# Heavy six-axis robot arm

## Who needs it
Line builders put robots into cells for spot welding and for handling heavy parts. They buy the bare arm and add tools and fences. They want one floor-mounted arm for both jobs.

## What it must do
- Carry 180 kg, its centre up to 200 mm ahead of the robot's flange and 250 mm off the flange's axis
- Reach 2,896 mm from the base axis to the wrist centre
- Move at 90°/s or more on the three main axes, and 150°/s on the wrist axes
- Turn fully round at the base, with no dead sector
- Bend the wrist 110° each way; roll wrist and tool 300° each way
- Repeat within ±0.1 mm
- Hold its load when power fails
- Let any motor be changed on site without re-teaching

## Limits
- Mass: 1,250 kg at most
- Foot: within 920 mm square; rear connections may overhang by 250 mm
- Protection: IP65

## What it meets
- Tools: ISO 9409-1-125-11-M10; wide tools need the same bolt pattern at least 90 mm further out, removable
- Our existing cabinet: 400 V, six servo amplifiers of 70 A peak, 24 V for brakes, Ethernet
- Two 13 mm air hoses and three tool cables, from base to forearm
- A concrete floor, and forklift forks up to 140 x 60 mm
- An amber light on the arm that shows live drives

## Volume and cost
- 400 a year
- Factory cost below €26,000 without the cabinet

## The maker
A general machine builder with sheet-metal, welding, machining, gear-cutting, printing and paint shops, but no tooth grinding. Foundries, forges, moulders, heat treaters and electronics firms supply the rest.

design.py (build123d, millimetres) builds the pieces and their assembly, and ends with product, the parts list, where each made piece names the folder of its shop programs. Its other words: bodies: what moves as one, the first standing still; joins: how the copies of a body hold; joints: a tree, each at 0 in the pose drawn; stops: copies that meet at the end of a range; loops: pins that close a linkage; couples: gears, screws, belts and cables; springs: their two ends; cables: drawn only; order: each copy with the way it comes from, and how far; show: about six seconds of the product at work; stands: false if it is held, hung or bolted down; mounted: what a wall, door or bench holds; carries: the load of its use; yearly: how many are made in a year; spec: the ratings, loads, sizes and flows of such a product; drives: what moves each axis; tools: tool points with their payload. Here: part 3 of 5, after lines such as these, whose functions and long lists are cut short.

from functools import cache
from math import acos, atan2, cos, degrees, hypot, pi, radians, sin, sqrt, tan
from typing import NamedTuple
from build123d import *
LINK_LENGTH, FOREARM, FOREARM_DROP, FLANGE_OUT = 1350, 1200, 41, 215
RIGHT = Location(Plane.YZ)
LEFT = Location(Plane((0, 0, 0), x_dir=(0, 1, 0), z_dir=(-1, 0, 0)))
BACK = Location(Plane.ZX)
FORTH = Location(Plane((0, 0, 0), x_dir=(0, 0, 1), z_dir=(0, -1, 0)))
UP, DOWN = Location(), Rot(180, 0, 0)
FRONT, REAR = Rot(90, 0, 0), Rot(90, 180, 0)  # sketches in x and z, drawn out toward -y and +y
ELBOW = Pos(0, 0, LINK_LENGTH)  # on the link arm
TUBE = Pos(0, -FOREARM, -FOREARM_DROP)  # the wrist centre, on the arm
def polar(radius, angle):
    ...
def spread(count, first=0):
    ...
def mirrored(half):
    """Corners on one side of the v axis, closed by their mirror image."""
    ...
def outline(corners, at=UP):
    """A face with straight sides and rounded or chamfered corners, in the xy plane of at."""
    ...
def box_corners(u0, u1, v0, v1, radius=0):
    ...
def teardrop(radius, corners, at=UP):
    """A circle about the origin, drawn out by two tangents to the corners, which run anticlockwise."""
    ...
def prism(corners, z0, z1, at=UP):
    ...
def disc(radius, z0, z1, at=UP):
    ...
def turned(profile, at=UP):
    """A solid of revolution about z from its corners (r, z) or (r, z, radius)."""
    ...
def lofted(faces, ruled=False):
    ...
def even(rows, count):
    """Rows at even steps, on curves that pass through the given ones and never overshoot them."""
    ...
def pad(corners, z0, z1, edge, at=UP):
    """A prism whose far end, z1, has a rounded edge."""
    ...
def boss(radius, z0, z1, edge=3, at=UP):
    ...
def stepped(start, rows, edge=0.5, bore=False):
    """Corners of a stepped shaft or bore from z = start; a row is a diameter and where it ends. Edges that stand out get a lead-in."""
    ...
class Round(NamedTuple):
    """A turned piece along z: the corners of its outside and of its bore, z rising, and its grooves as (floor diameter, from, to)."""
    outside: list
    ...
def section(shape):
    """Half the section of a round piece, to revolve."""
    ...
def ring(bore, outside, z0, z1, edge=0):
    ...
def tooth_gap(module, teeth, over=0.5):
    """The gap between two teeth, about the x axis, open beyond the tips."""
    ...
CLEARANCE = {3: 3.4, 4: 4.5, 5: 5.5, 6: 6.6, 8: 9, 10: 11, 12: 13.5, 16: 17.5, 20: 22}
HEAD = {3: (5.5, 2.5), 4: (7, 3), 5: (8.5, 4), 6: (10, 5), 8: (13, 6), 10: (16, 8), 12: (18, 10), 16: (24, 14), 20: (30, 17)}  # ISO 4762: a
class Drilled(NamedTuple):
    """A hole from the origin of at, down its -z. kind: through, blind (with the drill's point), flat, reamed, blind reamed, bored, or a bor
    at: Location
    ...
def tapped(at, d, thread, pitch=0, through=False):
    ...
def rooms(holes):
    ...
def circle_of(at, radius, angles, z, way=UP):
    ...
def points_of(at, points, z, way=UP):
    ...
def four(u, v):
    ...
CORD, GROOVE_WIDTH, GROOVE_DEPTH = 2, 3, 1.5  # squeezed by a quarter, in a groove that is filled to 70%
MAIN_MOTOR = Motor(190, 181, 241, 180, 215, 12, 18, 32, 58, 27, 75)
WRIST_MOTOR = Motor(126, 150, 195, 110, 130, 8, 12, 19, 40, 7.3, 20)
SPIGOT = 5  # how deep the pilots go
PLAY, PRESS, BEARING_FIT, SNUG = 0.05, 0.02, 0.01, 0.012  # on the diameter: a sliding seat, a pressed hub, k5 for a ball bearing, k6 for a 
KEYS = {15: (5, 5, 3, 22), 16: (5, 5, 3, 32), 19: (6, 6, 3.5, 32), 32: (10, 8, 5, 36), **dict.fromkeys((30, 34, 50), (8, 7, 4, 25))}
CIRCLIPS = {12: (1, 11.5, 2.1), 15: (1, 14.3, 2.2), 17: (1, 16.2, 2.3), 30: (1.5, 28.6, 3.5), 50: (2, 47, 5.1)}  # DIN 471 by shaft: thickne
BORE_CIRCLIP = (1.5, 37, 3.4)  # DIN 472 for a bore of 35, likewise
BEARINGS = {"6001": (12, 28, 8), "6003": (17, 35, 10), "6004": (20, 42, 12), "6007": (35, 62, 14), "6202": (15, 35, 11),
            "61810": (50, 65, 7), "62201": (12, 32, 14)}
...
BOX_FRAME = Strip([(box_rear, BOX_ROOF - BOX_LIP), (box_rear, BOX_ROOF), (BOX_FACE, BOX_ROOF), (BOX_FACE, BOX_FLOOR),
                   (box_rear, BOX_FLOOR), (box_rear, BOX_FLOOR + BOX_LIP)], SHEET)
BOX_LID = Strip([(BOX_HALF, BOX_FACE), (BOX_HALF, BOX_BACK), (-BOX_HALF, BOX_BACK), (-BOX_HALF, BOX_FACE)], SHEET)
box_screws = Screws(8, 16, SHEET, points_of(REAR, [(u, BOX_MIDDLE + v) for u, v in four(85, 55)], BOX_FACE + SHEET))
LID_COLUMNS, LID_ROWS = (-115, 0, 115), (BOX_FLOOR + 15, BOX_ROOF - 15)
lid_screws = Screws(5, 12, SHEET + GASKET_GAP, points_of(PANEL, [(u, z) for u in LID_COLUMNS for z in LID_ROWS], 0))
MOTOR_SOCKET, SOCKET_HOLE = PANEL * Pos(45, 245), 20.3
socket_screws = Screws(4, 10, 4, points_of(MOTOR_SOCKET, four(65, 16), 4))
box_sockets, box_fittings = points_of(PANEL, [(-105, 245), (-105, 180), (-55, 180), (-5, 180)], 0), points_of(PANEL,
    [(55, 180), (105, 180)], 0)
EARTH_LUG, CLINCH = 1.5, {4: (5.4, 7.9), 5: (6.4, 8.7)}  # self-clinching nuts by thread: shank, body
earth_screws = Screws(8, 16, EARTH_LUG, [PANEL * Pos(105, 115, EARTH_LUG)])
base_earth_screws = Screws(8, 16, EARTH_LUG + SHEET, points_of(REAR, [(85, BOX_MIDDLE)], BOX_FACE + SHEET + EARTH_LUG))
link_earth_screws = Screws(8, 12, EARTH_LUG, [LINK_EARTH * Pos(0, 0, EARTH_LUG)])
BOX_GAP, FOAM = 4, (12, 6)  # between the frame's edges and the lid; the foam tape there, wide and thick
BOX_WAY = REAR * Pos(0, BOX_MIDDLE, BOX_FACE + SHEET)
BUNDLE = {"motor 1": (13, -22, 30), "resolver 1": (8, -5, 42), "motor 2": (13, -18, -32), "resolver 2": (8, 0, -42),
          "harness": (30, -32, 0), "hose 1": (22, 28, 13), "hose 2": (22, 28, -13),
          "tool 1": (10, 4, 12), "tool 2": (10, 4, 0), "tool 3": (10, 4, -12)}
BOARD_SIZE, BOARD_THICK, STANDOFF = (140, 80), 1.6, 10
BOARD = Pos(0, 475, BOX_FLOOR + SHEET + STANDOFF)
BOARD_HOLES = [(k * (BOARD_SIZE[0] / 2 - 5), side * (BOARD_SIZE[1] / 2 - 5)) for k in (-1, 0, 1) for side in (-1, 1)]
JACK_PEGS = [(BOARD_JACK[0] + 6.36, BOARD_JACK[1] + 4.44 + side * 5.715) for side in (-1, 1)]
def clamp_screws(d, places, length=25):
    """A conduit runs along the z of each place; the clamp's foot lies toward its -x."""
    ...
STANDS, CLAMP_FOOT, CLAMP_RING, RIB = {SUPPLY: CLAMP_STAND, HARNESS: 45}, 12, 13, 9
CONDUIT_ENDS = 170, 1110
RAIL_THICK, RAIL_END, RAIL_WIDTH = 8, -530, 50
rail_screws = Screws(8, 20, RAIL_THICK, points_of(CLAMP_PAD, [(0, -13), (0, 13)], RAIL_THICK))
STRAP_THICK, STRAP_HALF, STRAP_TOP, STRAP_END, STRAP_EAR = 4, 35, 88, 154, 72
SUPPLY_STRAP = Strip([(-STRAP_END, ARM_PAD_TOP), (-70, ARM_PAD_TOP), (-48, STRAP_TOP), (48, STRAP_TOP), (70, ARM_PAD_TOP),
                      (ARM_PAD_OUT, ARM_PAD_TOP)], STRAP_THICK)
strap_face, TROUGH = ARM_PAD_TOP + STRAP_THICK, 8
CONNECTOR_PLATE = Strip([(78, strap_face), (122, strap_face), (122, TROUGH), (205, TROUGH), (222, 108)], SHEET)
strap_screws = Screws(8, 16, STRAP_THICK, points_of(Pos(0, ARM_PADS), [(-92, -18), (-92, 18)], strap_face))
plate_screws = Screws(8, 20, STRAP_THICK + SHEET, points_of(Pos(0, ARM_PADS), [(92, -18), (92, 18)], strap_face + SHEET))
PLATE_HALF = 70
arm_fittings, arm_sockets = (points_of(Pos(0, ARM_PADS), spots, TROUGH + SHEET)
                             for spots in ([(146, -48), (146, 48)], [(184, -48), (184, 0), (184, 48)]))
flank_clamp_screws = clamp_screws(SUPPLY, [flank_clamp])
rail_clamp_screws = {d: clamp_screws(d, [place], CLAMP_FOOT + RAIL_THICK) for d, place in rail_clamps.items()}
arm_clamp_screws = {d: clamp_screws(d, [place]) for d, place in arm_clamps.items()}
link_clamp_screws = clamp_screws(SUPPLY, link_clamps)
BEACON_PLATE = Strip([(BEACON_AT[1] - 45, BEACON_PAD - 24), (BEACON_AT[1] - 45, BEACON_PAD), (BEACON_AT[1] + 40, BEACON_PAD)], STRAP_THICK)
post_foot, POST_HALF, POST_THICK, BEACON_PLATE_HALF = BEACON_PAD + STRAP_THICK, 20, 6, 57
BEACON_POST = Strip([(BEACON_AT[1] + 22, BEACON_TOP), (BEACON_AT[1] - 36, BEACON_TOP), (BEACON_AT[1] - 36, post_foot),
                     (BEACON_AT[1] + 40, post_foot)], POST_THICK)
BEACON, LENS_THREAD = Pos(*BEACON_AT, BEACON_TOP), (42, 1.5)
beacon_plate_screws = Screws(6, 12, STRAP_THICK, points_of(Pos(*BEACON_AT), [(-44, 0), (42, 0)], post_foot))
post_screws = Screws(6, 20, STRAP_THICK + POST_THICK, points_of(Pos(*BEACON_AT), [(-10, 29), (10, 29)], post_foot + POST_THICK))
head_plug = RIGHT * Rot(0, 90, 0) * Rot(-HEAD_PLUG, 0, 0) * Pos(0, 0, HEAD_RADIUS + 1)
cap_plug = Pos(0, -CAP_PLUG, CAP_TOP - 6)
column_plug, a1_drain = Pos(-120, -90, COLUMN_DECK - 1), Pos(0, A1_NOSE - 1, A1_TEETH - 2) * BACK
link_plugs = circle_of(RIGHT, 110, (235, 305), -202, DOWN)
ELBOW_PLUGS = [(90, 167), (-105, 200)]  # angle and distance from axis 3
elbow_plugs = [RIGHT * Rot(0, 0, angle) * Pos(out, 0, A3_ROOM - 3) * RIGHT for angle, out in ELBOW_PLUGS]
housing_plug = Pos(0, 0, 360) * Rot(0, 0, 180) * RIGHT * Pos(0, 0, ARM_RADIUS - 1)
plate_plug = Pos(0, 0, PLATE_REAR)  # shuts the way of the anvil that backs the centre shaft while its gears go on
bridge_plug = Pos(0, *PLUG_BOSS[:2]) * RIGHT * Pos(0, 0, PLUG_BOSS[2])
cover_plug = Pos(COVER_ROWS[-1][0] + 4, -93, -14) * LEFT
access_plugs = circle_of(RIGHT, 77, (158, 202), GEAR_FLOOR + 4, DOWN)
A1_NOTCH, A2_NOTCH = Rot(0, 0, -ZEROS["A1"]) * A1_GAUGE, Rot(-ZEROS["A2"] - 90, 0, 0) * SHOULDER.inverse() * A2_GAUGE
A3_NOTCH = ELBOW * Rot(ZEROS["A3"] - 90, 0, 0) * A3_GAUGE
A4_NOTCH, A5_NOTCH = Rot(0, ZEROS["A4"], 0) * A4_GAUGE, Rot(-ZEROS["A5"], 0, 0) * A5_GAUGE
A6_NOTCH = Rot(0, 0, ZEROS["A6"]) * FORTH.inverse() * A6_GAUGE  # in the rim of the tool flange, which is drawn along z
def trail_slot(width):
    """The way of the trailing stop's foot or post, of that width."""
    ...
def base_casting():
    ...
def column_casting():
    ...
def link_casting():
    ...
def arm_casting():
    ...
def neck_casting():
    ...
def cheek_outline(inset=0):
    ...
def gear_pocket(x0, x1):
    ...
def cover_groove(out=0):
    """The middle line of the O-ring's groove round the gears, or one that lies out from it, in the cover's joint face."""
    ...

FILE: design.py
def octagon(z0, z1, at=UP):
    return (disc(BRIDGE_CORNER, z0, z1) & prism(box_corners(-BRIDGE_HALF, BRIDGE_HALF, -BRIDGE_HALF, BRIDGE_HALF), z0,
            z1)).solid().moved(at)

@cache
def swivel_casting():
    ridge, cross = BRIDGE_ROOF[0], Pos(0, -CROSS_OUT) * LEFT
    with BuildPart() as swivel:
        add(octagon(ridge - 25, BRIDGE, FORTH))  # bridge
        slot = [outline([(THIN_CHEEK[1] - 2, 0), (THIN_CHEEK[1] - 2, -y, 22), (THICK_CHEEK[0] + 1, -y, 12), (THICK_CHEEK[0] + 1, 0)],
                        Pos(0, 0, z)) for z, y in mirrored(BRIDGE_SLOPE[::-1])]
        add(lofted(slot, ruled=True), mode=Mode.SUBTRACT)
        add(pad(cheek_outline(), *THIN_CHEEK, 12, RIGHT))  # thin cheek
        add(pad(teardrop(THICK_RADIUS, [(-BRIDGE, 66), (-BRIDGE, -66)]), THICK_CHEEK[1], THICK_CHEEK[0], 8, RIGHT))  # thick cheek
        add(turned([(0, THIN_CHEEK[1] - 1), (56, THIN_CHEEK[1] - 1), (44, THIN_CHEEK[1] + 4, 10), (42, HEAD_LEFT - HUB_GAP),
                    (0, HEAD_LEFT - HUB_GAP)], RIGHT))  # hub toward the head
        add(boss(MITRE_ROOM + 5, -THIN_CHEEK[1] + 4, -16, 5, cross) & disc(CROSS_OUT, -80, 20, RIGHT))  # wall round the outer mitre
        add(pad(box_corners(-10, 10, -14, 14, 3), -FEELER - 14, -FEELER, 2, A5_NOTCH))  # pad with the notch of axis 5
        add([boss(WRIST_BUFFER[0] / 2 + 2, -8, 0, 0.5, seat) for seat in wrist_buffers])  # seats of the buffers
        add(boss(15, THICK_CHEEK[1] - 5 - PLUG_BOSS[2], 0, 2, bridge_plug))  # boss of the oil plug
        add(prism(box_corners(-BRIDGE_HALF - 2, 100, -100, 100), BRIDGE, 200, FRONT), mode=Mode.SUBTRACT)
        add([disc(10, out - 2, out + 9, Rot(90 - side * (90 - slope), 0, 0) * Pos(x, -side * along))
             for x, out, slope, along in CHEEK_MARKS for side in (1, -1)], mode=Mode.SUBTRACT)  # round marks at the roots of the cheeks
        add([disc(A5_PILOT, THICK_CHEEK[0] - 1, THICK_CHEEK[1] + 1, RIGHT), gear_pocket(THIN_CHEEK[0] - 1, GEAR_FLOOR)], mode=Mode.SUBTRACT)  # pilot of reducer 5 and room of the cheek gears
        add([disc(TRUNNION_FLANGE / 2 + 1, GEAR_FLOOR - 1, TRUNNION_SEAT, RIGHT), disc(TRUNNION / 2, GEAR_FLOOR, HEAD_LEFT, RIGHT)],
            mode=Mode.SUBTRACT)
        add([turned(box_corners(A6_PILOT - A6_LAND, A6_PILOT, BRIDGE - SPIGOT - 0.5, BRIDGE + 1), FORTH),
             disc(A6_PILOT - 1, BRIDGE - A6_GROOVE, BRIDGE + 1, FORTH)], mode=Mode.SUBTRACT)  # pilot of reducer 6
        add([prism(box_corners(-MITRE_ROOM, MITRE_ROOM, -33, 36, 8), CROSS_OUT - 20, BRIDGE, FORTH), disc(MITRE_ROOM, -10, 33, cross)],
            mode=Mode.SUBTRACT)  # room of the outer mitres
        add([disc(sliding("6202") / 2, cross_shoulder, 1 - GEAR_FLOOR, cross), disc(15, 30, cross_shoulder, cross)], mode=Mode.SUBTRACT)
    return swivel.part


@cache
def cap_casting():
    with BuildPart() as cap:
        add(turned([(0, CAP_RIM), (THICK_RADIUS, CAP_RIM), (THICK_RADIUS - 1, 156, 12), (55, CAP_TOP, 260), (0, CAP_TOP)]))
        feet = [prism([(0, 0), polar(200, angle - 13), polar(200, angle + 13)], A5_FLANGE, CAP_RIM) for angle in CAP_FEET]
        add([foot & disc(THICK_RADIUS, A5_FLANGE, CAP_RIM) for foot in feet])
        add(turned([(0, A5_FLANGE - 1), (A5_PILOT + 1, A5_FLANGE - 1), (A5_PILOT + 1, CAP_RIM), (CAP_BORE / 2, CAP_RIM),
                    (CAP_BORE / 2, 152, 8), (50, CAP_TOP - 9, 200), (0, CAP_TOP - 9)]), mode=Mode.SUBTRACT)  # hollow
        add(boss(18, -2, -14, 3, cap_plug))
    return cap.part


@cache
def cover_casting():
    with BuildPart() as cover:
        add(lofted([cheek_outline(inset).moved(RIGHT * Pos(0, 0, x)) for x, inset in even(COVER_ROWS, 9)]))
        add(gear_pocket(-CHEEK_GEAR_AT - CHEEK_GEAR_WIDTH - 5, THIN_CHEEK[0] + 1), mode=Mode.SUBTRACT)  # room of the gears
    return cover.part


def sector(r0, r1, a0, a1):
    middle = (a0 + a1) / 2
    return Face(Wire([Edge.make_three_point_arc(polar(r1, a0), polar(r1, middle), polar(r1, a1)),
                      Edge.make_line(polar(r1, a1), polar(r0, a1)),
                      Edge.make_three_point_arc(polar(r0, a1), polar(r0, middle), polar(r0, a0)),
                      Edge.make_line(polar(r0, a0), polar(r1, a0))]))


@cache
def lug_casting():
    with BuildPart() as lug:
        add(prism(sector(A1_NOSE + 1, A1_RADIUS + 4, -90 - LUG_SWEEP, -90 + LUG_SWEEP), A1_TEETH - LUG_THICK, A1_TEETH))  # seat under the column
        add(prism([(-A1_RADIUS + 3, A1_TEETH - LUG_THICK), (-A1_RADIUS + 3, A1_TEETH), (-A1_RADIUS - 12, A1_TEETH),
                   (-LUG_OUT, A1_TEETH + 10, 16), (-LUG_OUT, 243, 16), (-A1_RADIUS - 18, 248, 10)], -LUG_HALF, LUG_HALF, RIGHT))
    return lug.part


@cache
def holder_casting():
    a0, a1 = HOLDER_ARC
    middle = (a0 + a1) / 2
    rib = Face(Wire([Edge.make_three_point_arc(polar(BUFFER_OUT + 12, a0 + 5), polar(BUFFER_OUT - 8, middle),
            polar(BUFFER_OUT + 12, a1 - 5)), Edge.make_line(polar(BUFFER_OUT + 12, a1 - 5), polar(A2_RADIUS + 1, a1 - 5)),
                     Edge.make_three_point_arc(polar(A2_RADIUS + 1, a1 - 5), polar(A2_RADIUS + 1, middle), polar(A2_RADIUS + 1, a0 + 5)),
                     Edge.make_line(polar(A2_RADIUS + 1, a0 + 5), polar(BUFFER_OUT + 12, a0 + 5))]))
    with BuildPart() as holder:
        add(prism(sector(A2_NOSE + 2, A2_RADIUS + 8, holder_angles[0] - 5, holder_angles[-1] + 5), A2_FLANGE, A2_FLANGE + HOLDER_THICK,
                  RIGHT))
        add(pad(rib, A2_FLANGE, A2_FLANGE + 28, 7, RIGHT))
        add([turned([(0, 0), (29, 0, 3), (28, -22, 60), (13, -75, 10), (0, -77)], seat) for seat in buffer_seats])  # sockets of the buffers
    return holder.part


# ---------------------------------------------------------------- holes of the castings
def plug_hole(at, depth, spot=3):
    return [Drilled(at * Pos(0, 0, spot), 25, spot, "flat")] * bool(spot) + [tapped(at, PLUG_THREAD[0], depth, PLUG_THREAD[1],
            through=True)]


def oil_way(at, length, d=8):
    """The thread of a plug, and a narrower hole on to the oil."""
    return [Drilled(at, PLUG_THREAD[0], 17, "blind", 14, PLUG_THREAD[1]), Drilled(at * Pos(0, 0, -17), d, length - 17, "blind")]


def cartridge_hole(at, depth=CARTRIDGE):
    return tapped(at, CARTRIDGE_THREAD[0], depth, CARTRIDGE_THREAD[1], through=True)


def notch(cartridge):
    """The cone that the feeler of a cartridge at that place finds."""
    return Drilled(cartridge * Pos(0, 0, -FEELER), 6, 0.5, "blind")


def pin_hole(at, side):
    """For the diamond pin in a joint face: in the piece on its +z side, or in the other."""
    return Drilled(at * (DOWN if side > 0 else UP), TORQUE_PIN[0], TORQUE_PIN[1] / 2 + 1, "blind reamed")


anchor_holes, locator_holes, tie_down_holes = ([Drilled(Pos(*spot, FOOT_THICK + 6), d, FOOT_THICK + 6) for spot in spots]
    for d, spots in ((26, ANCHORS), (20, LOCATORS), (11, TIE_DOWNS)))
range_stop_holes = [tapped(FRONT * Pos(x, 128, 304), 10, 20) for x in (-34, 34)]
ear_holes = [Drilled(Rot(0, 0, angle) * Pos(EAR_OUT, 0, A1_TOP + 40), 10, 34) for angle in EARS]
front_pin_holes = [Drilled(KEEPER * Pos(0, 0, -PIN_PROUD), PIN_COLLAR, -front_shoulder - PIN_PROUD - FORK_PLAY, "bored"),
                   Drilled(KEEPER * Pos(0, 0, front_shoulder - EYE_WIDTH), PIN, FRONT_SEAT + 3, "blind reamed")]
rear_pin_holes = [Drilled(rear_pin * Pos(0, 0, rear_face), PIN, PIN_SEAT + 1, "blind reamed"),
                  Drilled(rear_pin * Pos(0, 0, rear_face - PIN_SEAT), 8, 16)]  # the second lets the air out
LEAD_INS = {name: Drilled(at, d, 1, "lead-in") for name, at, d in (  # for seals and bearings
    ("cable tube", Pos(0, 0, BASE_DECK) * DOWN, TUBE_SEAT), ("elbow", LEFT * Pos(0, 0, -A3_ROOM), ELBOW_SEAL[1]),
    ("wrist", TUBE * BACK * Pos(0, 0, ARM_FRONT) * DOWN, 2 * A4_PILOT),
    ("trunnion", LEFT * Pos(0, 0, -TRUNNION_SEAT), TRUNNION), ("cap", Pos(0, 0, CAP_RIM) * DOWN, CAP_BORE),
    ("cross shaft", Pos(0, -CROSS_OUT) * LEFT * Pos(0, 0, -GEAR_FLOOR), sliding("6202")))}
flank_holes = [*[tapped(Pos(207, y, 574) * RIGHT, 10, 17) for y in (-11, 11)], *[tapped(TAIL_PAD * Pos(0, z), 8, 12) for z in (-14, 14)]]
idler_hole = Drilled(Pos(0, -IDLER_OUT) * LEFT * Pos(0, 0, -GEAR_FLOOR), 12, 20, "reamed")


def base_holes():
    return [*anchor_holes, *locator_holes, *tie_down_holes, *a1_carrier_screws.clear(), *tube_screws.tap(), *box_screws.tap(through=21),
            *base_earth_screws.tap(through=21), *range_stop_holes, *stop_plate_screws.tap()]


def column_holes():
    return [*a1_case_screws.tap(), *lug_screws.tap(), *a1_motor_screws.tap(), *a2_carrier_screws.clear(),
            *a2_motor_screws.tap(through=A2_WALL[1] - A2_WALL[0]), *rail_screws.tap(), *flank_clamp_screws.tap(),
            *ear_holes, *rear_pin_holes, *plug_hole(column_plug, 19), tapped(RING_PAD, 12, 12), *flank_holes,
            notch(A1_NOTCH), cartridge_hole(A2_GAUGE)]


def link_holes():
    return [*a2_case_screws.tap(), *holder_screws.tap(), *a3_carrier_screws.clear(), *keeper_screws.tap(), *link_clamp_screws.tap(),
            *link_earth_screws.tap(), *front_pin_holes, *[hole for plug in link_plugs for hole in plug_hole(plug, 15)],
            *[tapped(seat, 10, 20) for seat in elbow_buffers], *[tapped(stud, 8, 14) for stud in LINK_STUDS],
            Drilled(LIFTING_LUG, 14, 30), notch(A2_NOTCH), notch(A3_NOTCH)]


def arm_holes():
    return [*a3_case_screws.tap(), *a3_motor_screws.tap(through=MOTOR_WALL), *wrist_motor_screws.tap(),
            *a4_case_screws.on(TUBE.inverse()).tap(), *strap_screws.tap(), *plate_screws.tap(),
            *arm_clamp_screws[HARNESS].tap(), *beacon_plate_screws.tap(), *post_screws.tap(),
            *[tapped(stud, 8, 12) for stud in ARM_STUDS], cartridge_hole(A3_GAUGE),
            *[hole for (_, out), plug in zip(ELBOW_PLUGS, elbow_plugs) for hole in oil_way(plug, out - 110)],
            *plug_hole(ARM_VENT, -VENT_ROOM[0][0], 0)]


def neck_holes():
    return [*neck_screws.clear(), *head_screws.clear(), pin_hole(head_pin, 1), *plug_hole(head_plug, 13, 1),
            cartridge_hole(A4_GAUGE), cartridge_hole(A5_GAUGE * Pos(0, 0, -CARTRIDGE) * DOWN)]


def access_holes():
    return [hole for plug in access_plugs for hole in plug_hole(plug, THIN_CHEEK[1] - GEAR_FLOOR, 4)]


def swivel_holes():
    return [*a5_case_screws.tap(), *a6_case_screws.tap(), *cover_screws.tap(), *trunnion_screws.tap(), idler_hole, *access_holes(),
            *oil_way(bridge_plug, PLUG_BOSS[2] - 30, 10), *[tapped(seat, 6, 8) for seat in wrist_buffers], notch(A5_NOTCH)]


def cap_holes():
    screws = cap_screws.on(RIGHT)
    return [*screws.sunk(26), *screws.clear(), *plug_hole(cap_plug, 14, 6)]


cover_recesses = cover_screws.sunk(22, 15)


def cover_holes():
    return [*cover_recesses, *cover_screws.clear(), *plug_hole(cover_plug, 12, 4)]


def lug_holes():
    return lug_screws.clear(end=LUG_THICK)


def holder_holes():
    return [*holder_screws.clear(end=HOLDER_THICK), *[tapped(seat, 10, 20) for seat in buffer_seats]]


def drilled(body, holes):
    with BuildPart() as piece:
        add(body)
        for kind in sorted({hole.kind for hole in holes}):
            add(rooms(hole for hole in holes if hole.kind == kind), mode=Mode.SUBTRACT)
    return piece.part


def make_base():
    return drilled(base_casting(), [*base_holes(), LEAD_INS["cable tube"]])


def make_column():
    return drilled(column_casting(), column_holes())


def make_link_arm():
    return drilled(link_casting(), link_holes())


def make_arm():
    return drilled(arm_casting(), [*arm_holes(), LEAD_INS["elbow"], LEAD_INS["wrist"]])


def make_wrist_neck():
    return drilled(neck_casting(), neck_holes())


def make_swivel_frame():
    with BuildPart() as swivel:
        add(drilled(swivel_casting(), [*swivel_holes(), LEAD_INS["trunnion"], LEAD_INS["cross shaft"]]))
        add(disc(CROSS_GROOVE[0] / 2, *CROSS_GROOVE[1:], Pos(0, -CROSS_OUT) * LEFT), mode=Mode.SUBTRACT)  # groove of the circlip
    return swivel.part


def make_round_cap():
    return drilled(cap_casting(), [*cap_holes(), LEAD_INS["cap"]])


def make_gear_cover():
    with BuildPart() as cover:
        add(drilled(cover_casting(), cover_holes()))
        extrude(Face(cover_groove(GROOVE_WIDTH / 2), [cover_groove(-GROOVE_WIDTH / 2)]), amount=GROOVE_DEPTH, dir=(-1, 0, 0),
                mode=Mode.SUBTRACT)
    return cover.part


def make_stop_lug():
    return drilled(lug_casting(), lug_holes())


def make_buffer_holder():
    return drilled(holder_casting(), holder_holes())


def trailing_stop_holes():
    return [tapped(trail_buffers[0], 10, TRAIL_POST, through=True)]


def make_trailing_stop():
    with BuildPart() as stop:
        for width, top in ((TRAIL_FOOT, TRAIL_PAD - TRAIL_PLAY), (TRAIL_POST, TRAIL_RIB)):  # the long foot that keeps it upright, and its rib
            with BuildSketch(Plane.XY.offset(TRAIL_FLOOR)):
                SlotCenterToCenter(TRAIL_SPAN, width)
            extrude(amount=top - TRAIL_FLOOR)
        with BuildSketch(Plane.XY.offset(TRAIL_RIB)):
            RectangleRounded(TRAIL_POST, TRAIL_POST, TRAIL_CORNER)
        extrude(amount=TRAIL_TOP - TRAIL_RIB)  # post
        add(rooms(trailing_stop_holes()), mode=Mode.SUBTRACT)
    return stop.part


# ---------------------------------------------------------------- turned pieces and gears
def key_body(d, middle):
    """A parallel key, or its slot, on the +x side of a shaft of diameter d."""
    width, height, depth, length = KEYS[d]
    with BuildSketch(Plane((d / 2 - depth, 0, middle), x_dir=(0, 0, 1), z_dir=(1, 0, 0))) as slot:
        SlotOverall(length, width)
    return Solid.extrude(slot.sketch.face(), (height, 0, 0))


def keyway_top(d):
    return d / 2 + KEYS[d][1] - KEYS[d][2] + 0.3


def keyway(d, z0, z1):
    return prism(box_corners(0, keyway_top(d), -KEYS[d][0] / 2, KEYS[d][0] / 2), z0, z1)


def lathe_piece(shape, teeth=None, keyed=0, slots=(), holes=()):
    """A round piece with its teeth, the keyway in a bore of diameter keyed, key slots as (shaft diameter, middle), and holes."""
    with BuildPart() as piece:
        revolve(section(shape), Axis.Z)
        if teeth:
            add(teeth.gaps(), mode=Mode.SUBTRACT)
        if keyed:
            add(keyway(keyed, shape.bore[0][1], shape.bore[-1][1]), mode=Mode.SUBTRACT)
        if slots:
            add([key_body(*slot) for slot in slots], mode=Mode.SUBTRACT)
        for kind in sorted({hole.kind for hole in holes}):
            add(rooms(hole for hole in holes if hole.kind == kind), mode=Mode.SUBTRACT)
    return piece.part


def set_screw_hole(at):
    return [tapped(at, SET_SCREW, (HUB - MAIN_MOTOR.shaft) / 2 + 3, through=True)]


def make_cable_tube():
    return lathe_piece(CABLE_TUBE, holes=tube_screws.clear())


def centre_gear_holes():
    return a1_gear_screws.clear()


def make_centre_gear():
    return lathe_piece(CENTRE_GEAR, A1_WHEEL_TEETH, holes=centre_gear_holes())


def make_motor_pinion():
    return lathe_piece(MOTOR_PINION, A1_PINION_TEETH, MAIN_MOTOR.shaft)


def make_pinion_cap():
    return lathe_piece(PINION_CAP)


ELBOW_SLOTS = [(MAIN_MOTOR.shaft, z) for z in ELBOW_KEYS]


def make_elbow_shaft():
    return lathe_piece(ELBOW_SHAFT, slots=ELBOW_SLOTS)


def make_elbow_sleeve():
    return lathe_piece(ELBOW_SLEEVE, keyed=MAIN_MOTOR.shaft, holes=set_screw_hole(SLEEVE_SET))


def gear_housing_holes():
    return [*a4_case_screws.on(BACK).clear(A4_HOUSING - A4_FLANGE, PLATE_FRONT - A4_FLANGE),
            *wrist_screws.on(BACK).clear(wrist_screws.grip - PLATE_FRONT + A4_HOUSING), *plug_hole(housing_plug, 18, 1)]


def make_gear_housing():
    return lathe_piece(GEAR_HOUSING, holes=gear_housing_holes())


anvil_hole = plug_hole(plate_plug, PLATE_REAR - centre_relief, 0)[0]


def bearing_plate_holes():
    closing = wrist_screws.on(BACK)
    return [*a4_case_screws.on(BACK).clear(PLATE_FRONT - A4_FLANGE), *closing.clear(end=closing.grip - PLATE_FRONT + A4_HOUSING),
            *closing.sunk(ARM_FRONT - A4_HOUSING - closing.grip),
            Drilled(Pos(*INPUT_IDLER_AT, plate_face) * DOWN, 12, 22, "reamed"), anvil_hole]


def bearing_plate_seats():
    """Each bore as its middle, diameter, from and to."""
    return [*[(spot, housing("6004"), plate_face, PLATE_REAR) for spot in SHAFTS.values()],
            ((0, 0), sliding("6202"), plate_face, centre_floor), ((0, 0), 28, centre_floor, centre_relief)]


def make_bearing_plate():
    with BuildPart() as plate:
        revolve(section(BEARING_PLATE), Axis.Z)
        for spot, d, z0, z1 in [*bearing_plate_seats(), ((0, 0), *CENTRE_GROOVE)]:
            with Locations((*spot, (z0 + z1) / 2)):
                Cylinder(d / 2, z1 - z0, mode=Mode.SUBTRACT)
        add(rooms(bearing_plate_holes()), mode=Mode.SUBTRACT)
    return plate.part


def make_bearing_tower():
    return lathe_piece(BEARING_TOWER)


PINION_SLOTS = [(STUB_SIZE, stub_key)]


def make_a4_pinion_shaft():
    return lathe_piece(pinion_blank("A4"), pinion_teeth["A4"], slots=PINION_SLOTS)


def make_a5_pinion_shaft():
    return lathe_piece(pinion_blank("A5"), pinion_teeth["A5"], slots=PINION_SLOTS)


def make_a6_pinion_shaft():
    return lathe_piece(pinion_blank("A6"), pinion_teeth["A6"], slots=PINION_SLOTS)


def input_wheel(axis):
    return lathe_piece(wheel_blank(wheel_teeth[axis], WHEEL_BORES[axis]), wheel_teeth[axis], WHEEL_BORES[axis])


def make_a4_wheel():
    return input_wheel("A4")


def make_a5_wheel():
    return input_wheel("A5")


def make_a6_wheel():
    return lathe_piece(A6_WHEEL, wheel_teeth["A6"], WHEEL_BORES["A6"])


def make_input_idler():
    return lathe_piece(INPUT_IDLER, input_idler_teeth)


def make_input_pin():
    return lathe_piece(INPUT_PIN)


def make_connecting_tube():
    with BuildPart() as tube:
        with BuildSketch(Plane.XY.offset(TUBE_ENDS[0])):
            Circle(SHAFT_TUBE / 2)
            Circle(SHAFT_TUBE / 2 - SHAFT_WALL, mode=Mode.SUBTRACT)
        extrude(amount=TUBE_ENDS[1] - TUBE_ENDS[0])
    return tube.part

def make_pinion_hub():
    return lathe_piece(COUPLING_HUBS[STUB_SIZE], keyed=STUB_SIZE)


def make_motor_hub():
    return lathe_piece(COUPLING_HUBS[WRIST_MOTOR.shaft], keyed=WRIST_MOTOR.shaft)


wheel_keys = {axis: (teeth.end + teeth.start - WHEEL_HUB) / 2 for axis, teeth in wheel_teeth.items()} | {"A6": (WHEEL_AT["A6"] + centre_bearing) / 2}
HOLLOW_SLOTS = [(BIG_MITRE[1], big_mitre_key), (WHEEL_BORES["A5"], wheel_keys["A5"])]
CENTRE_SLOTS = [(15, small_mitre_key), (15, wheel_keys["A6"])]
CROSS_SLOTS = [(15, small_mitre_key), (15, cheek_key)]


def make_hollow_shaft():
    return lathe_piece(HOLLOW_SHAFT, slots=HOLLOW_SLOTS)


def make_centre_shaft():
    return lathe_piece(CENTRE_SHAFT, slots=CENTRE_SLOTS)


def make_cross_shaft():
    return lathe_piece(CROSS_SHAFT, slots=CROSS_SLOTS)


def make_cheek_gear():
    return lathe_piece(CHEEK_WHEEL, cheek_teeth, 15)


def make_idler():
    return lathe_piece(IDLER_WHEEL, idler_teeth)


def make_idler_pin():
    return lathe_piece(IDLER_PIN)


def trunnion_holes():
    return trunnion_screws.on(LEFT).clear()


def make_trunnion():
    return lathe_piece(TRUNNION_PIN, holes=trunnion_holes())


def tool_flange_holes():
    screws, thick = tool_screws.on(FORTH), FLANGE_OUT - TOOL_BACK
    return [*screws.sunk(thick - screws.grip), *screws.clear(), *adapter_screws.on(FORTH).tap(through=thick),
            Drilled(DOWEL_AT * Pos(0, 0, 10), DOWEL[0], thick, "reamed"),
            pin_hole(FORTH.inverse() * flange_pin, 1), notch(A6_NOTCH)]


def make_tool_flange():  # ISO 9409-1-125-11-M10
    return lathe_piece(TOOL_FLANGE, holes=tool_flange_holes())


def adapter_holes():
    face = Pos(0, 0, adapter_face)
    return [*adapter_screws.on(FORTH).clear(), Drilled(DOWEL_AT * Pos(0, 0, 10 + ADAPTER_DISC), DOWEL[0], ADAPTER_DISC, "reamed"),
            *[tapped(at, 10, ADAPTER_DISC, through=True) for at in circle_of(face, TOOL_CIRCLE, spread(12)[1:], 0)],
            Drilled(face * Pos(TOOL_CIRCLE, 0), DOWEL[0], ADAPTER_DISC, "reamed")]


def make_adapter():
    return lathe_piece(ADAPTER, holes=adapter_holes())


def barrel_holes():
    ports = [*[(at, *PLUG_THREAD, OIL_WAY) for at in accumulator_ports], (filler_port, *PLUG_THREAD, 8), (gauge_port, *GAUGE_THREAD, 8)]
    return [hole for at, d, pitch, bore in ports
            for hole in (Drilled(at * Pos(0, 0, 3), 25, 3, "flat"), Drilled(at, d, 17, "blind", 14, pitch),
                         Drilled(at * Pos(0, 0, -17), bore, 10 + bore))]


breather_hole = tapped(breather_port, BREATHER_THREAD[0], (BARREL_OUTSIDE - BARREL_BORE) / 2 + 1, BREATHER_THREAD[1], through=True)


def make_barrel():
    return lathe_piece(BARREL, holes=[*barrel_holes(), breather_hole])


def spanner_holes(radius=36, face=Pos(0, 0, END_FLANGE)):
    """For a pin spanner."""
    return [Drilled(at, 6, 6, "blind") for at in circle_of(face, radius, (0, 180), 0)]


piston_holes = spanner_holes(23, Pos(0, 0, PISTON_SPAN[0]) * DOWN)
tommy_hole = Drilled(Pos(0, 0, ROD_LENGTH - 14) * RIGHT * Pos(0, 0, ROD / 2), 8, ROD)


def make_barrel_end():
    return lathe_piece(BARREL_END, holes=spanner_holes())


def make_gland():
    return lathe_piece(GLAND, holes=spanner_holes())


def make_piston():
    return lathe_piece(PISTON, holes=piston_holes)


def make_piston_rod():
    return lathe_piece(PISTON_ROD, holes=[tommy_hole])


def make_front_pin():
    return lathe_piece(FRONT_PIN, holes=front_pin_screws.tap())


def make_rear_pin():
    return lathe_piece(REAR_PIN, holes=rear_pin_screws.tap())


# ---------------------------------------------------------------- sheet
def make_keeper_plate():
    with BuildPart() as plate:
        extrude(outline([(-74, 0, 13), (0, -28, 24), (74, 0, 13), (0, 28, 24)]), amount=KEEPER_THICK)
        add(rooms(keeper_screws.on(KEEPER).clear() + front_pin_screws.clear()), mode=Mode.SUBTRACT)
    return plate.part


def make_stop_plate():
    with BuildPart() as plate:
        add(prism(STOP_PLATE.corners, -GAUGE_HALF, GAUGE_HALF, RIGHT))
        add(prism(box_corners(*TRAIL_PLAN), TRAIL_PAD, TRAIL_PAD + TRAIL_PLATE))
        add([prism(trail_slot(TRAIL_POST + 1), TRAIL_PAD, TRAIL_PAD + TRAIL_PLATE), cartridge_hole(A1_GAUGE, TRAIL_PLATE).room(),
             *rooms(stop_plate_screws.clear())], mode=Mode.SUBTRACT)
    return plate.part


def make_pin_cap():
    with BuildPart() as cap:
        with BuildSketch():
            Circle(CAP_WASHER / 2)
            Circle(CLEARANCE[rear_pin_screws.d] / 2, mode=Mode.SUBTRACT)
        extrude(amount=KEEPER_THICK)
    return cap.part


def make_zeroing_plate():
    """Its origin is the seat of the cartridge."""
    return drilled(prism(box_corners(-18, 18, -53, 10, 4), -ZEROING_PLATE, 0),
                   [cartridge_hole(UP, ZEROING_PLATE), *zeroing_plate_screws.on(A6_GAUGE).clear()])


def rail_holes():
    return [*rail_screws.clear(), *[hole for screws in rail_clamp_screws.values() for hole in screws.tap(through=RAIL_THICK)]]


def make_conduit_rail():
    x, y, z = CLAMP_PAD.position
    with BuildPart() as rail:
        extrude(outline(box_corners(RAIL_END, x + 18, y - RAIL_WIDTH / 2, y + RAIL_WIDTH / 2, 8), Pos(0, 0, z)), amount=RAIL_THICK)
        add(rooms(rail_holes()), mode=Mode.SUBTRACT)
    return rail.part


def clinch_holes(screws):
    return [Drilled(seat * Pos(0, 0, -screws.grip), CLINCH[screws.d][0], SHEET) for seat in screws.seats]


def box_frame_holes():
    return [*box_screws.clear(), *base_earth_screws.clear(EARTH_LUG), *clinch_holes(lid_screws), Drilled(BOX_WAY, 2 * BOX_MOUTH, SHEET),
            *[tapped(at, 3, SHEET, through=True) for at in points_of(BOARD, BOARD_HOLES, -STANDOFF)]]


def make_box_frame():
    half = BOX_HALF - SHEET - BOX_GAP
    return drilled(prism(BOX_FRAME.corners, -half, half, RIGHT), box_frame_holes())


def box_lid_holes():
    return [*lid_screws.clear(), *clinch_holes(socket_screws), *earth_screws.clear(earth_screws.grip, earth_screws.grip + SHEET),
            *[Drilled(at, SOCKET_HOLE, SHEET) for at in box_sockets + box_fittings]]


def make_box_lid():
    with BuildPart() as lid:
        add(prism(BOX_LID.corners, BOX_FLOOR, BOX_ROOF))
        add([prism(box_corners(-56, 56, -18, 18, 3), -SHEET, 0, MOTOR_SOCKET), *rooms(box_lid_holes())], mode=Mode.SUBTRACT)
    return lid.part


def make_resolver_board():
    with BuildPart() as board:
        with BuildSketch():
            Rectangle(*BOARD_SIZE)
            with Locations(BOARD_HOLES):
                Circle(1.6, mode=Mode.SUBTRACT)
            with Locations(JACK_PEGS):
                Circle(3.25 / 2, mode=Mode.SUBTRACT)
        extrude(amount=BOARD_THICK)
    return board.part


def make_supply_strap():
    with BuildPart() as strap:
        add(prism(SUPPLY_STRAP.corners, -ARM_PADS - STRAP_HALF, -ARM_PADS + STRAP_HALF, FRONT))
        add(prism(box_corners(-STRAP_END, CLAMP_WIDTH + 6 - STRAP_END, ARM_PADS - STRAP_EAR, ARM_PADS + STRAP_EAR, 8), ARM_PAD_TOP,
                  strap_face))
        add(rooms([*strap_screws.clear(), *plate_screws.clear(SHEET),
                   *arm_clamp_screws[SUPPLY].clear(CLAMP_FOOT, CLAMP_FOOT + STRAP_THICK)]), mode=Mode.SUBTRACT)
    return strap.part


def make_connector_plate():
    (x0, z0), (x1, z1) = CONNECTOR_PLATE.path[-2:]
    wing = Location(Plane((x1, ARM_PADS, z1), x_dir=(0, 1, 0), z_dir=(z1 - z0, 0, x0 - x1)))
    with BuildPart() as plate:
        add(prism(CONNECTOR_PLATE.corners, -ARM_PADS - PLATE_HALF, -ARM_PADS + PLATE_HALF, FRONT))
        add(rooms([*plate_screws.clear(end=SHEET), *[Drilled(at, SOCKET_HOLE, SHEET) for at in arm_sockets + arm_fittings]]),
            mode=Mode.SUBTRACT)
        with BuildSketch(Plane(wing)):  # slots for cable ties
            with Locations((0, -24)), GridLocations(26, 0, 5, 1):
                SlotOverall(28, 8, rotation=90)
        extrude(amount=-SHEET, mode=Mode.SUBTRACT)
    return plate.part


def make_beacon_plate():
    x = BEACON_AT[0] - 2
    return drilled(prism(BEACON_PLATE.corners, x - BEACON_PLATE_HALF, x + BEACON_PLATE_HALF, RIGHT),
                   [*beacon_plate_screws.clear(), *post_screws.clear(POST_THICK)])


def make_beacon_post():
    x = BEACON_AT[0]
    return drilled(prism(BEACON_POST.corners, x - POST_HALF, x + POST_HALF, RIGHT),
                   [*post_screws.clear(end=POST_THICK), Drilled(BEACON, SOCKET_HOLE, POST_THICK)])


# ---------------------------------------------------------------- bought: motors
def notched(half, notch, corner):
    """A square with a step out of each corner, where the key reaches the screws."""
    quarter = [(half, notch, corner), (notch, notch, 2 * corner), (notch, half, corner)]
    return [(*tuple(Vector(u, v).rotate(Axis.Z, angle))[:2], r) for angle in spread(4) for u, v, r in quarter]


def screw_heads(motor, u, v, z):
    """Four heads of the screws that hold a motor together, inside the corner u, v."""
    r = 0.024 * motor.frame
    socket = [polar(0.6 * r, angle) for angle in spread(6)]
    return [boss(r, 0, 1.4 * r, 0.4, at) - prism(socket, 0.5 * r, 2 * r, at) for at in points_of(UP, four(u - 1.8 * r, v - 1.8 * r), z)]


def motor_sizes(motor):
    """The seam behind the stator, the radius of the rotor's journals, of the bearings and of the stator's bore, and where the corner steps begin."""
    return round(0.63 * motor.body), motor.shaft / 2 + 4, motor.shaft / 2 + 18, round(0.3 * motor.frame), round(motor.circle / sqrt(8) - 0.7 * HEAD[motor.screw][0])


def motor_plugs(motor):
    """The mouths of the power plug and of the resolver plug."""
    return [Pos(0.4 * motor.frame + 13, -0.25 * motor.frame, motor.body + z) * FRONT for z in (15, motor.cap - motor.body - 9)]


def make_motor_housing(motor):
    seam, journal, bearing, bore, notch = motor_sizes(motor)
    half = motor.frame / 2
    with BuildPart() as housing:
        extrude(outline(box_corners(-half, half, -half, half, 0.13 * motor.frame)), amount=motor.flange)
        add(prism(notched(half, notch, 4), motor.flange, seam))
        revolve(section(ring(HUB + 10, spigot(motor.spigot), -SPIGOT, 0)), Axis.Z)
        add([disc(journal + 0.5, 0, 6), disc(bearing, 6, 24), disc(bore, 24, seam), motor.seal.room(),
             *rooms(motor_screws(motor, [UP], 0).clear())], mode=Mode.SUBTRACT)
    return housing.part


def make_motor_shield(motor):
    seam, journal, bearing, bore, notch = motor_sizes(motor)
    with BuildPart() as shield:
        add(pad(notched(motor.frame / 2 - 0.6, notch, 4), seam, motor.body, 2))
        add(screw_heads(motor, notch, motor.frame / 2 - 0.6, motor.body))
        add([disc(bore, seam, motor.body - 24), disc(bearing, motor.body - 24, motor.body - 6),
             disc(journal + 0.5, motor.body - 6, motor.body)], mode=Mode.SUBTRACT)
    return shield.part


def make_motor_cap(motor):
    half = 0.4 * motor.frame
    with BuildPart() as cap:
        add(pad(notched(half, 0.7 * half, 3), motor.body, motor.cap - 14, 2))
        add(screw_heads(motor, 0.7 * half, half, motor.cap - 14))
        add(pad(box_corners(-half + 2, half - 2, -half + 2, half - 2, -0.62 * half), motor.body, motor.cap, 2))
        add(turned([(0, motor.cap), (0.13 * motor.frame, motor.cap), (0.13 * motor.frame, motor.cap + 5, 2),
                    (0.1 * motor.frame, motor.cap + 5), (0.1 * motor.frame, motor.cap + 12, 2), (0, motor.cap + 12)]))
        add(pad(box_corners(half - 10, half + 24, -6, 0.2 * motor.frame, 4), motor.body + 2, motor.cap - 1, 2))
        add([boss(r, -0.25 * motor.frame, 0, 1, plug) for r, plug in zip((12, 8), motor_plugs(motor))])
        add(disc(0.22 * motor.frame + 4, motor.body, motor.cap - 8), mode=Mode.SUBTRACT)
    return cap.part


def shaft_holes(motor):
    """The DIN 332 thread in the end of a main motor's shaft."""
    return pinion_screws.on(Pos(0, 0, A1_MOTOR_SEAT)).tap() if motor is MAIN_MOTOR else []


def make_motor_rotor(motor):
    seam, journal, _, bore, _ = motor_sizes(motor)
    rows = [(motor.shaft, 0), (2 * journal, 24), (2 * journal + 8, 30), (2 * bore - 2, seam - 6), (2 * journal + 8, motor.body - 24),
            (2 * journal, motor.body + 26)]
    with BuildPart() as rotor:
        revolve(section(Round(stepped(-motor.shaft_length, rows))), Axis.Z)
        add(key_body(motor.shaft, -motor.shaft_length / 2))
        for hole in shaft_holes(motor):
            add(hole.room(), mode=Mode.SUBTRACT)
    return rotor.part


def make_motor_bearing(motor):
    _, journal, bearing, _, _ = motor_sizes(motor)
    return lathe_piece(ring(2 * journal + PLAY, 2 * bearing, 0, 18, 1))


def make_motor_brake(motor):
    seam, journal, _, bore, _ = motor_sizes(motor)
    return lathe_piece(ring(2 * journal + 9, 2 * bore, seam + 2, motor.body - 24, 1))


def make_motor_resolver(motor):
    return lathe_piece(ring(2 * motor_sizes(motor)[1] + 1, 0.44 * motor.frame, motor.body, motor.body + 22, 1))


# ---------------------------------------------------------------- bought: reducers
def reducer_holes(axis):
    """The holes in the case, the carrier and the input."""
    if axis == "A1":
        drain = [tapped(a1_drain, PLUG_THREAD[0], 13, PLUG_THREAD[1], True), Drilled(a1_drain, 8, A1_NOSE - A1_CARRIER),
                 plug_hole(a1_drain, 0, 2)[0]]
        return [*a1_case_screws.clear(), *lug_screws.clear(LUG_THICK), *drain], a1_carrier_screws.tap(), a1_gear_screws.tap()
    if axis == "A2":
        return [*a2_case_screws.on(RIGHT).clear(), *holder_screws.on(RIGHT).clear(HOLDER_THICK)], a2_carrier_screws.on(A2_AXIS).tap(), []
    if axis == "A3":
        return a3_case_screws.on(RIGHT).clear(), a3_carrier_screws.on(ELBOW * RIGHT).tap(), []
    if axis == "A4":
        spare = [Drilled(Pos(*polar(A4_CIRCLE, angle), A4_FLANGE) * DOWN, 7, 8, "blind") for angle in A4_SPARE_HOLES]
        return ([*a4_case_screws.on(BACK).clear(end=A4_HOUSING - A4_FLANGE), *wrist_screws.on(BACK).tap(), *spare,
                 notch(BACK.inverse() * A4_NOTCH)], neck_screws.on(BACK).tap(), [])
    if axis == "A5":
        return ([*a5_case_screws.on(RIGHT).clear(), *cap_screws.on(RIGHT).tap()],
                [*head_screws.on(RIGHT).tap(through=19), pin_hole(RIGHT.inverse() * head_pin, -1)], [])
    return ([*a6_case_screws.on(FORTH).clear(), *zeroing_plate_screws.on(FORTH).tap()],
            [*tool_screws.on(FORTH).tap(), pin_hole(FORTH.inverse() * flange_pin, -1)], [])


def main_bearing(unit, z=0, play=0):
    across, wide = unit.bearing
    return ring(2 * unit.journal - across - play, 2 * unit.journal + across, z, z + wide)


def lip_seal(unit, squeeze=0):
    across = 1.4 * unit.bearing[0]
    return ring(2 * unit.journal - squeeze * across, 2 * unit.journal + across, *unit.seal)


def make_reducer_case(axis):
    unit = REDUCERS[axis]
    with BuildPart() as case:
        revolve(section(unit.case), Axis.Z)
        if axis == "A6":
            add(octagon(BRIDGE, A6_FLANGE) - disc(A6_NOSE - 2, BRIDGE, A6_FLANGE))
        if axis == "A1":
            add([prism(box_corners(A1_NOSE + 1, A1_RADIUS + 9, -18, 18, 7), A1_TEETH, A1_POCKET_TOP, Rot(0, 0, angle))
                 for angle in spread(A1_POCKETS, -90)], mode=Mode.SUBTRACT)
        add([turned(room.corners) for room in [lip_seal(unit), *[main_bearing(unit, z) for z in unit.bearings]]], mode=Mode.SUBTRACT)
        add([CASE_SEALS[axis].room(), *rooms(reducer_holes(axis)[0])], mode=Mode.SUBTRACT)
    return case.part


def make_reducer_carrier(axis):
    unit = REDUCERS[axis]
    with BuildPart() as carrier:
        revolve(section(unit.carrier), Axis.Z)
        add([turned(main_bearing(unit, z, PLAY).corners) for z in unit.bearings], mode=Mode.SUBTRACT)
        if axis in CARRIER_SEALS:
            add(CARRIER_SEALS[axis].room(), mode=Mode.SUBTRACT)
        add(rooms(reducer_holes(axis)[1]), mode=Mode.SUBTRACT)
    return carrier.part

def make_reducer_input(axis):
    shape = REDUCERS[axis].input
    key = {"A4": (50, wheel_keys["A4"]), "A5": (BIG_MITRE[1], big_mitre_key), "A6": (15, CROSS_OUT + small_mitre_key)}.get(axis)
    with BuildPart() as shaft:
        revolve(section(shape), Axis.Z)
        if key:
            add(key_body(*key))
        elif axis == "A1":
            add(rooms(reducer_holes(axis)[2]), mode=Mode.SUBTRACT)
        else:
            add(keyway(MAIN_MOTOR.shaft, shape.bore[0][1], shape.bore[-1][1]), mode=Mode.SUBTRACT)
    return shaft.part


@cache
def make_main_bearing(axis):
    return lathe_piece(main_bearing(REDUCERS[axis]))


def make_reducer_seal(axis):
    return lathe_piece(lip_seal(REDUCERS[axis], SQUEEZE))


# ---------------------------------------------------------------- bought: standard parts
def make_mitre_gear(teeth, bore, front, back, hub, module, outside):
    """Straight mitre gear with its apex at the origin and a tooth on the x axis."""
    pitch, lean = module * teeth / 2, module / sqrt(2)
    toe = front / (pitch - lean)
    recess, rim = MITRE_RECESS if bore > 20 else front, toe * (pitch - 2 * lean) - 0.5
    profile = [(bore / 2, recess), *[(rim, recess), (rim, toe * (pitch + 2 * lean))] * (recess > front),
               (toe * (pitch - 2 * lean), toe * (pitch + 2 * lean)), (toe * (pitch + lean), front),
               (pitch + lean, pitch - lean), (pitch - 2.5 * lean, pitch + 2.5 * lean), (hub / 2, pitch + 2.5 * lean),
               (hub / 2, back, -0.5), (bore / 2, back, -0.5)]
    gap = tooth_gap(module, teeth * sqrt(2)).moved(Pos(0, 0, 2 * pitch) * Rot(0, 45, 0))
    cutter = lofted([gap.transform_geometry(Matrix([[f, 0, 0, 0], [0, f, 0, 0], [0, 0, f, 0]])) for f in (toe - 0.1, 1.08)], ruled=True)
    with BuildPart() as gear:
        add(turned(profile) & disc(outside / 2, 0, back))
        add([cutter.moved(Rot(0, 0, angle)) for angle in spread(teeth, 180 / teeth)], mode=Mode.SUBTRACT)
        add(keyway(bore, 0, back), mode=Mode.SUBTRACT)
    return gear.part


@cache
def make_screw(d, length):
    across, key = HEAD[d]
    with BuildPart() as screw:
        revolve(section(Round([(d / 2, -length, -0.6), (d / 2, 0), (across / 2, 0), (across / 2, d, -0.1 * d)])), Axis.Z)
        with BuildSketch(Plane.XY.offset(d)):
            RegularPolygon(key / 2, 6, major_radius=False)
        extrude(amount=-0.55 * d, mode=Mode.SUBTRACT)
    return screw.part


def make_set_screw():
    with BuildPart() as screw:
        revolve(section(Round([(SET_SCREW / 2, -SET_SCREW, -0.6), (SET_SCREW / 2, 0)])), Axis.Z)
        with BuildSketch():
            RegularPolygon(2, 6, major_radius=False)
        extrude(amount=-3.1, mode=Mode.SUBTRACT)
    return screw.part


def make_nut(d, across, thick):
    with BuildPart() as nut:
        with BuildSketch():
            RegularPolygon(across / 2, 6, major_radius=False)
            Circle(d / 2, mode=Mode.SUBTRACT)
        extrude(amount=thick)
    return nut.part


def make_standoff():
    with BuildPart() as standoff:
        add(make_nut(3, 5.5, STANDOFF))
        add(disc(1.5, -6, STANDOFF - 6))
    return standoff.part


def make_dowel(size):
    return lathe_piece(Round(stepped(0, [size], 1)))


def make_torque_pin():
    """Its shank stands below z = 0; its head is relieved to two lands, which bear along y."""
    d, half, land = TORQUE_PIN[0], TORQUE_PIN[1] / 2, TORQUE_PIN_LAND / 2
    with BuildPart() as pin:
        revolve(section(Round(stepped(-half, [(d, 0), (d - PLAY, half)], 1))), Axis.Z)
        with BuildSketch():
            Circle(d)
            Polygon((0.4 * d, 0), (land, d / 2), (-land, d / 2), (-0.4 * d, 0), (-land, -d / 2), (land, -d / 2), align=None, mode=Mode.SUBTRACT)
        extrude(amount=half, mode=Mode.SUBTRACT)
    return pin.part


@cache
def make_key(d):
    """Its origin lies on the shaft's surface."""
    with BuildPart() as key:
        add(key_body(d, 0).moved(Pos(-d / 2, 0)))
    return key.part


def make_bore_circlip():
    thick, groove, width = BORE_CIRCLIP
    with BuildPart() as clip:
        with BuildSketch():
            Circle(groove / 2)
            with Locations((0, -0.2 * width)):
                Circle(groove / 2 - 0.8 * width, mode=Mode.SUBTRACT)
            Rectangle(0.25 * groove, groove, align=(Align.CENTER, Align.MAX), mode=Mode.SUBTRACT)
        extrude(amount=thick)
    return clip.part


def make_shim(bearing):
    bore, thick = SHIMS[bearing]
    return lathe_piece(ring(bore, BEARINGS[bearing][1] - RUN, 0, thick))


def make_wave_washer():
    """Its crests stand a little higher than its room."""
    bore, outside, strip = WAVE_WASHER
    low, high = -0.15, WAVE_ROOM + 0.15 - strip
    crests = [(u, (low, high)[k % 2]) for k, middle in enumerate((-29, -15, 0, 15, 29)) for u in (middle - 3, middle + 3)]
    with BuildPart() as washer:
        add(prism([*crests, *[(u, z + strip) for u, z in reversed(crests)]], -outside, outside, FRONT))
        add(turned(ring(bore, outside, -1, WAVE_ROOM + 1).corners), mode=Mode.INTERSECT)
    return washer.part


@cache
def make_circlip(d):
    thick, groove, width = CIRCLIPS[d]
    with BuildPart() as clip:
        with BuildSketch():
            with Locations((0, 0.2 * width)):
                Circle(groove / 2 + 0.8 * width)
            Circle(groove / 2, mode=Mode.SUBTRACT)
            Rectangle(0.15 * d, d, align=(Align.CENTER, Align.MAX), mode=Mode.SUBTRACT)
        extrude(amount=thick)
    return clip.part


def raceway(name):
    """The balls' circle, a ball's radius, and the middle of the bearing's width."""
    bore, outside, width = BEARINGS[name]
    return (bore + outside) / 4, 0.14 * (outside - bore), width / 2


def bearing_ring(name, bore, outside):
    circle, ball, middle = raceway(name)
    with BuildPart() as race:
        revolve(section(ring(bore, outside, 0, 2 * middle, 0.3)), Axis.Z)
        with Locations((0, 0, middle)):
            Torus(circle, ball + PLAY, mode=Mode.SUBTRACT)
    return race.part


@cache
def make_inner_ring(name):
    circle, ball, _ = raceway(name)
    return bearing_ring(name, BEARINGS[name][0], 2 * circle - 1.3 * ball)


@cache
def make_outer_ring(name):
    circle, ball, _ = raceway(name)
    return bearing_ring(name, 2 * circle + 1.3 * ball, BEARINGS[name][1])


@cache
def make_ball_cage(name):
    circle, ball, middle = raceway(name)
    with BuildPart() as cage:
        revolve(section(ring(2 * circle - 0.7 * ball, 2 * circle + 0.7 * ball, middle - 0.4 * ball, middle + 0.4 * ball)), Axis.Z)
        with Locations((0, 0, middle)), PolarLocations(circle, min(14, int(2 * circle / ball))):
            Sphere(ball)
    return cage.part


def make_needle_cup():
    bore, outside, width = NEEDLE
    return lathe_piece(Round(stepped(0, [(outside, width)], 0.3),
                             stepped(0, [(bore + 0.6, 1), (outside - 1, width - 1), (bore + 0.6, width)], 0, True)))


def make_needles():
    bore, outside, width = NEEDLE
    return lathe_piece(ring(bore, outside - 1 - PLAY, 1, width - 1))


def make_lip_seal(bore, outside, width, flared=False):
    """A shaft, rod or piston seal, hollow toward +z. The lips of a hydraulic one are flared as they are before fitting."""
    r0, r1 = bore / 2, outside / 2
    lip = flared * SQUEEZE * (r1 - r0) / 2
    with BuildPart() as seal:
        add(turned([(r0, 0), (r1, 0), (r1 + lip, width), (r1 - 1.5, width), (r1 - 1.5, 2.5), (r0 + 1.5, 2.5), (r0 + 1.5, width),
                    (r0 - lip, width)]))
    return seal.part


@cache
def make_o_ring(size, cord=CORD):
    with BuildPart() as seal:
        Torus((size + cord) / 2, cord / 2)
    return seal.part


def make_back_up_ring():
    """Cut aslant, so that it opens over the gland's nose."""
    with BuildPart() as back_up:
        revolve(section(ring(gland_groove[0], BARREL_BORE, 0, BACK_UP)), Axis.Z)
        with Locations(Pos(BARREL_BORE / 2, 0, BACK_UP / 2) * Rot(30, 0, 0)):
            Box(12, 12, BACK_UP_SPLIT, mode=Mode.SUBTRACT)
    return back_up.part


def make_cover_ring():
    """An O-ring as it lies in the gear cover's groove."""
    path = cover_groove().moved(Pos(CORD / 2 - GROOVE_DEPTH, 0, 0))
    with BuildPart() as seal:
        with BuildSketch(Plane(path @ 0, z_dir=path % 0)):
            Circle(CORD / 2)
        sweep(path=path)
    return seal.part


def make_foam_tape():
    """As thick as it is sold; the frame's edge presses a third of it in."""
    width, thick = FOAM
    with BuildPart() as tape:
        with BuildSketch(Plane.YZ):
            add(outline(box_corners(BOX_FACE, BOX_BACK - SHEET, BOX_FLOOR, BOX_ROOF)))
            add(outline(box_corners(BOX_FACE + width, box_rear - width, BOX_FLOOR + width, BOX_ROOF - width)), mode=Mode.SUBTRACT)
        extrude(amount=thick / 2, both=True)
    return tape.part


def make_lid_gasket():
    """As thick as it is sold; the lid presses a fifth of it in."""
    with BuildPart() as gasket:
        with BuildSketch():
            Rectangle(2 * (BOX_HALF - SHEET - FOAM[1]), GASKET[0])
            with Locations([(u, 0) for u in LID_COLUMNS]):
                Circle(CLEARANCE[lid_screws.d] / 2, mode=Mode.SUBTRACT)
        extrude(amount=GASKET[1] / 2, both=True)
    return gasket.part


def make_cable_grommet():
    """It fills the mouth of the box, and closes round each line."""
    with BuildPart() as grommet:
        revolve(section(Round(stepped(-24, [(2 * BOX_MOUTH, 0), (2 * BOX_MOUTH + 10, 3)], 1))), Axis.Z)
        add([disc(d / 2, -24, 3, Pos(-x, y)) for d, x, y in BUNDLE.values()], mode=Mode.SUBTRACT)
    return grommet.part


@cache
def make_clinch_nut(d):
    return lathe_piece(Round(stepped(-0.9, list(zip(CLINCH[d], (0, 2))), 0), stepped(-0.9, [(d, 2)], 0, True)))


def make_filling_valve():
    with BuildPart() as valve:
        revolve(section(Round(stepped(-12, [(PLUG_THREAD[0], 0), (23, 2), (14, 12), (19, 30)]))), Axis.Z)
        add(make_nut(14, 19, 8).moved(Pos(0, 0, 2)))
    return valve.part


def make_breather():
    with BuildPart() as breather:
        revolve(section(Round(stepped(-8, [(BREATHER_THREAD[0], 0), (11, 7)]), stepped(-8, [(5, 5), (0, 5)], 0, True))), Axis.Z)
        add(make_nut(10, 13, 5))
    return breather.part


def make_screw_plug(d, length, collar, thick, key):
    with BuildPart() as plug:
        revolve(section(Round(stepped(-length, [(d, 0), (collar, thick)]))), Axis.Z)
        with BuildSketch(Plane.XY.offset(thick)):
            RegularPolygon(key / 2, 6, major_radius=False)
        extrude(amount=-key, mode=Mode.SUBTRACT)
    return plug.part


def make_cartridge():
    """Under its cap a spring holds the feeler back, 2 short of the next link."""
    return lathe_piece(Round([(0.5, 2 - FEELER), (2, 3.5 - FEELER), (2, -CARTRIDGE),
                              *stepped(-CARTRIDGE, [(CARTRIDGE_THREAD[0], 0), (16, 4), (12, 5), (15, 11)])]))


def make_vent():
    with BuildPart() as vent:
        revolve(section(Round(stepped(-12, [(PLUG_THREAD[0], 0), (22, 12), (24, 22)]), stepped(-12, [(8, 18), (0, 18)], 0, True))), Axis.Z)
        add(make_nut(20, 24, 8))
    return vent.part


def make_buffer(size, stud, length):
    return lathe_piece(Round([(stud / 2, -length, -0.6), (stud / 2, 0), (size[0] / 2, 0), (size[0] / 2, size[1], size[0] / 10)]))


# ---------------------------------------------------------------- bought: counterbalancer and supply
def make_rod_end():
    """The pin runs along x, the thread toward +z."""
    with BuildPart() as eye:
        add(turned([(0, -28), (EYE_RADIUS, -28, 6), (EYE_RADIUS, 28, 6), (0, 28)], RIGHT))
        add(disc(27, 0, EYE_REACH))
        add([disc(31, -28, 28, RIGHT), disc(EYE_THREAD[0] / 2, EYE_REACH - STUD - 4, EYE_REACH)], mode=Mode.SUBTRACT)
        add(disc(35, -15, 15, RIGHT), mode=Mode.SUBTRACT)
    return eye.part


def make_rod_end_ring():
    half = EYE_WIDTH / 2
    return lathe_piece(Round(stepped(-half, [(62 - RUN, -15 + PLAY), (70 - RUN, 15 - PLAY), (62 - RUN, half)]),
                             stepped(-half, [(PIN, half)], 1, True)))


def make_accumulator():
    r = ACCUMULATOR / 2
    with BuildPart() as vessel:
        add(turned([(0, -12), (PLUG_THREAD[0] / 2, -12), (PLUG_THREAD[0] / 2, 0), (12, 0), (12, 6), (19, 6), (19, 20), (r, 24, r - 16),
                    (r, 146, r - 8), (0, 146)]))
        add(boss(14, 140, 156, 3))
        add([disc(OIL_WAY / 2 - 0.5, -12, 40), turned([(0, 30), (r - 7, 31, r - 22), (r - 7, 139, r - 15), (0, 139)])], mode=Mode.SUBTRACT)
    return vessel.part


def make_gauge():
    with BuildPart() as gauge:
        revolve(section(Round(stepped(-11, [(GAUGE_THREAD[0], 0), (16, 8), (63, 36)]))), Axis.Z)
        add([disc(28, 33, 36), disc(29.5, 31, 33)], mode=Mode.SUBTRACT)
    return gauge.part


def make_gauge_dial():
    return lathe_piece(Round(stepped(31, [(59, 33)], 0)))


def make_bellows():
    start, end, folds, grip = BARREL_FRONT + END_FLANGE, rod_shoulder + BOOT_CUFF, 9, 0.7
    pitch = (end - start - 2 * BOOT_CUFF - 4) / folds
    wave = [(BOOT / 2 if k % 2 else 30, start + BOOT_CUFF + 2 + k * pitch / 2) for k in range(2 * folds + 1)]
    with BuildPart() as bellows:
        add(turned([(30, start), *wave, (30, end), (27 - grip, end), (27 - grip, rod_shoulder), *[(r - 2, z) for r, z in reversed(wave)],
                    (28 - grip, start + BOOT_CUFF), (28 - grip, start)]))
    return bellows.part


def make_conduit():
    z0, z1 = CONDUIT_ENDS
    r = SUPPLY / 2
    ribs = [corner for z in range(z0, z1 - RIB, RIB)
            for corner in ((r, z), (r, z + 0.5 * RIB), (r - 3, z + 0.6 * RIB), (r - 3, z + 0.9 * RIB))]
    with BuildPart() as conduit:
        add(turned([*ribs, (r, ribs[-4][1] + RIB), (r, z1), (r - 5, z1), (r - 5, z0)]))
    return conduit.part


@cache
def make_conduit_clamp(d):
    r, stand, half = d / 2 + CLAMP_RING, STANDS[d], CLAMP_WIDTH / 2
    with BuildPart() as clamp:
        with BuildSketch(Plane.XY.offset(-half)):
            Circle(r)
            add([outline(box_corners(-stand, 0, -r, r)), outline(box_corners(-stand, CLAMP_FOOT - stand, -r - 18, r + 18, 3))])
            with PolarLocations(r, 2, 40, 280, endpoint=True):  # hinge and catch
                Circle(7)
            Circle(d / 2, mode=Mode.SUBTRACT)
        extrude(amount=CLAMP_WIDTH)
        add(rooms(clamp_screws(d, [UP]).clear()), mode=Mode.SUBTRACT)
    return clamp.part


def make_socket():
    """With its plug on it; z = 0 is the panel's face."""
    return lathe_piece(Round(stepped(-12, [(20, 0), (26, 4), (22, 12), (26, 28), (21, 44), (15, 50)])))
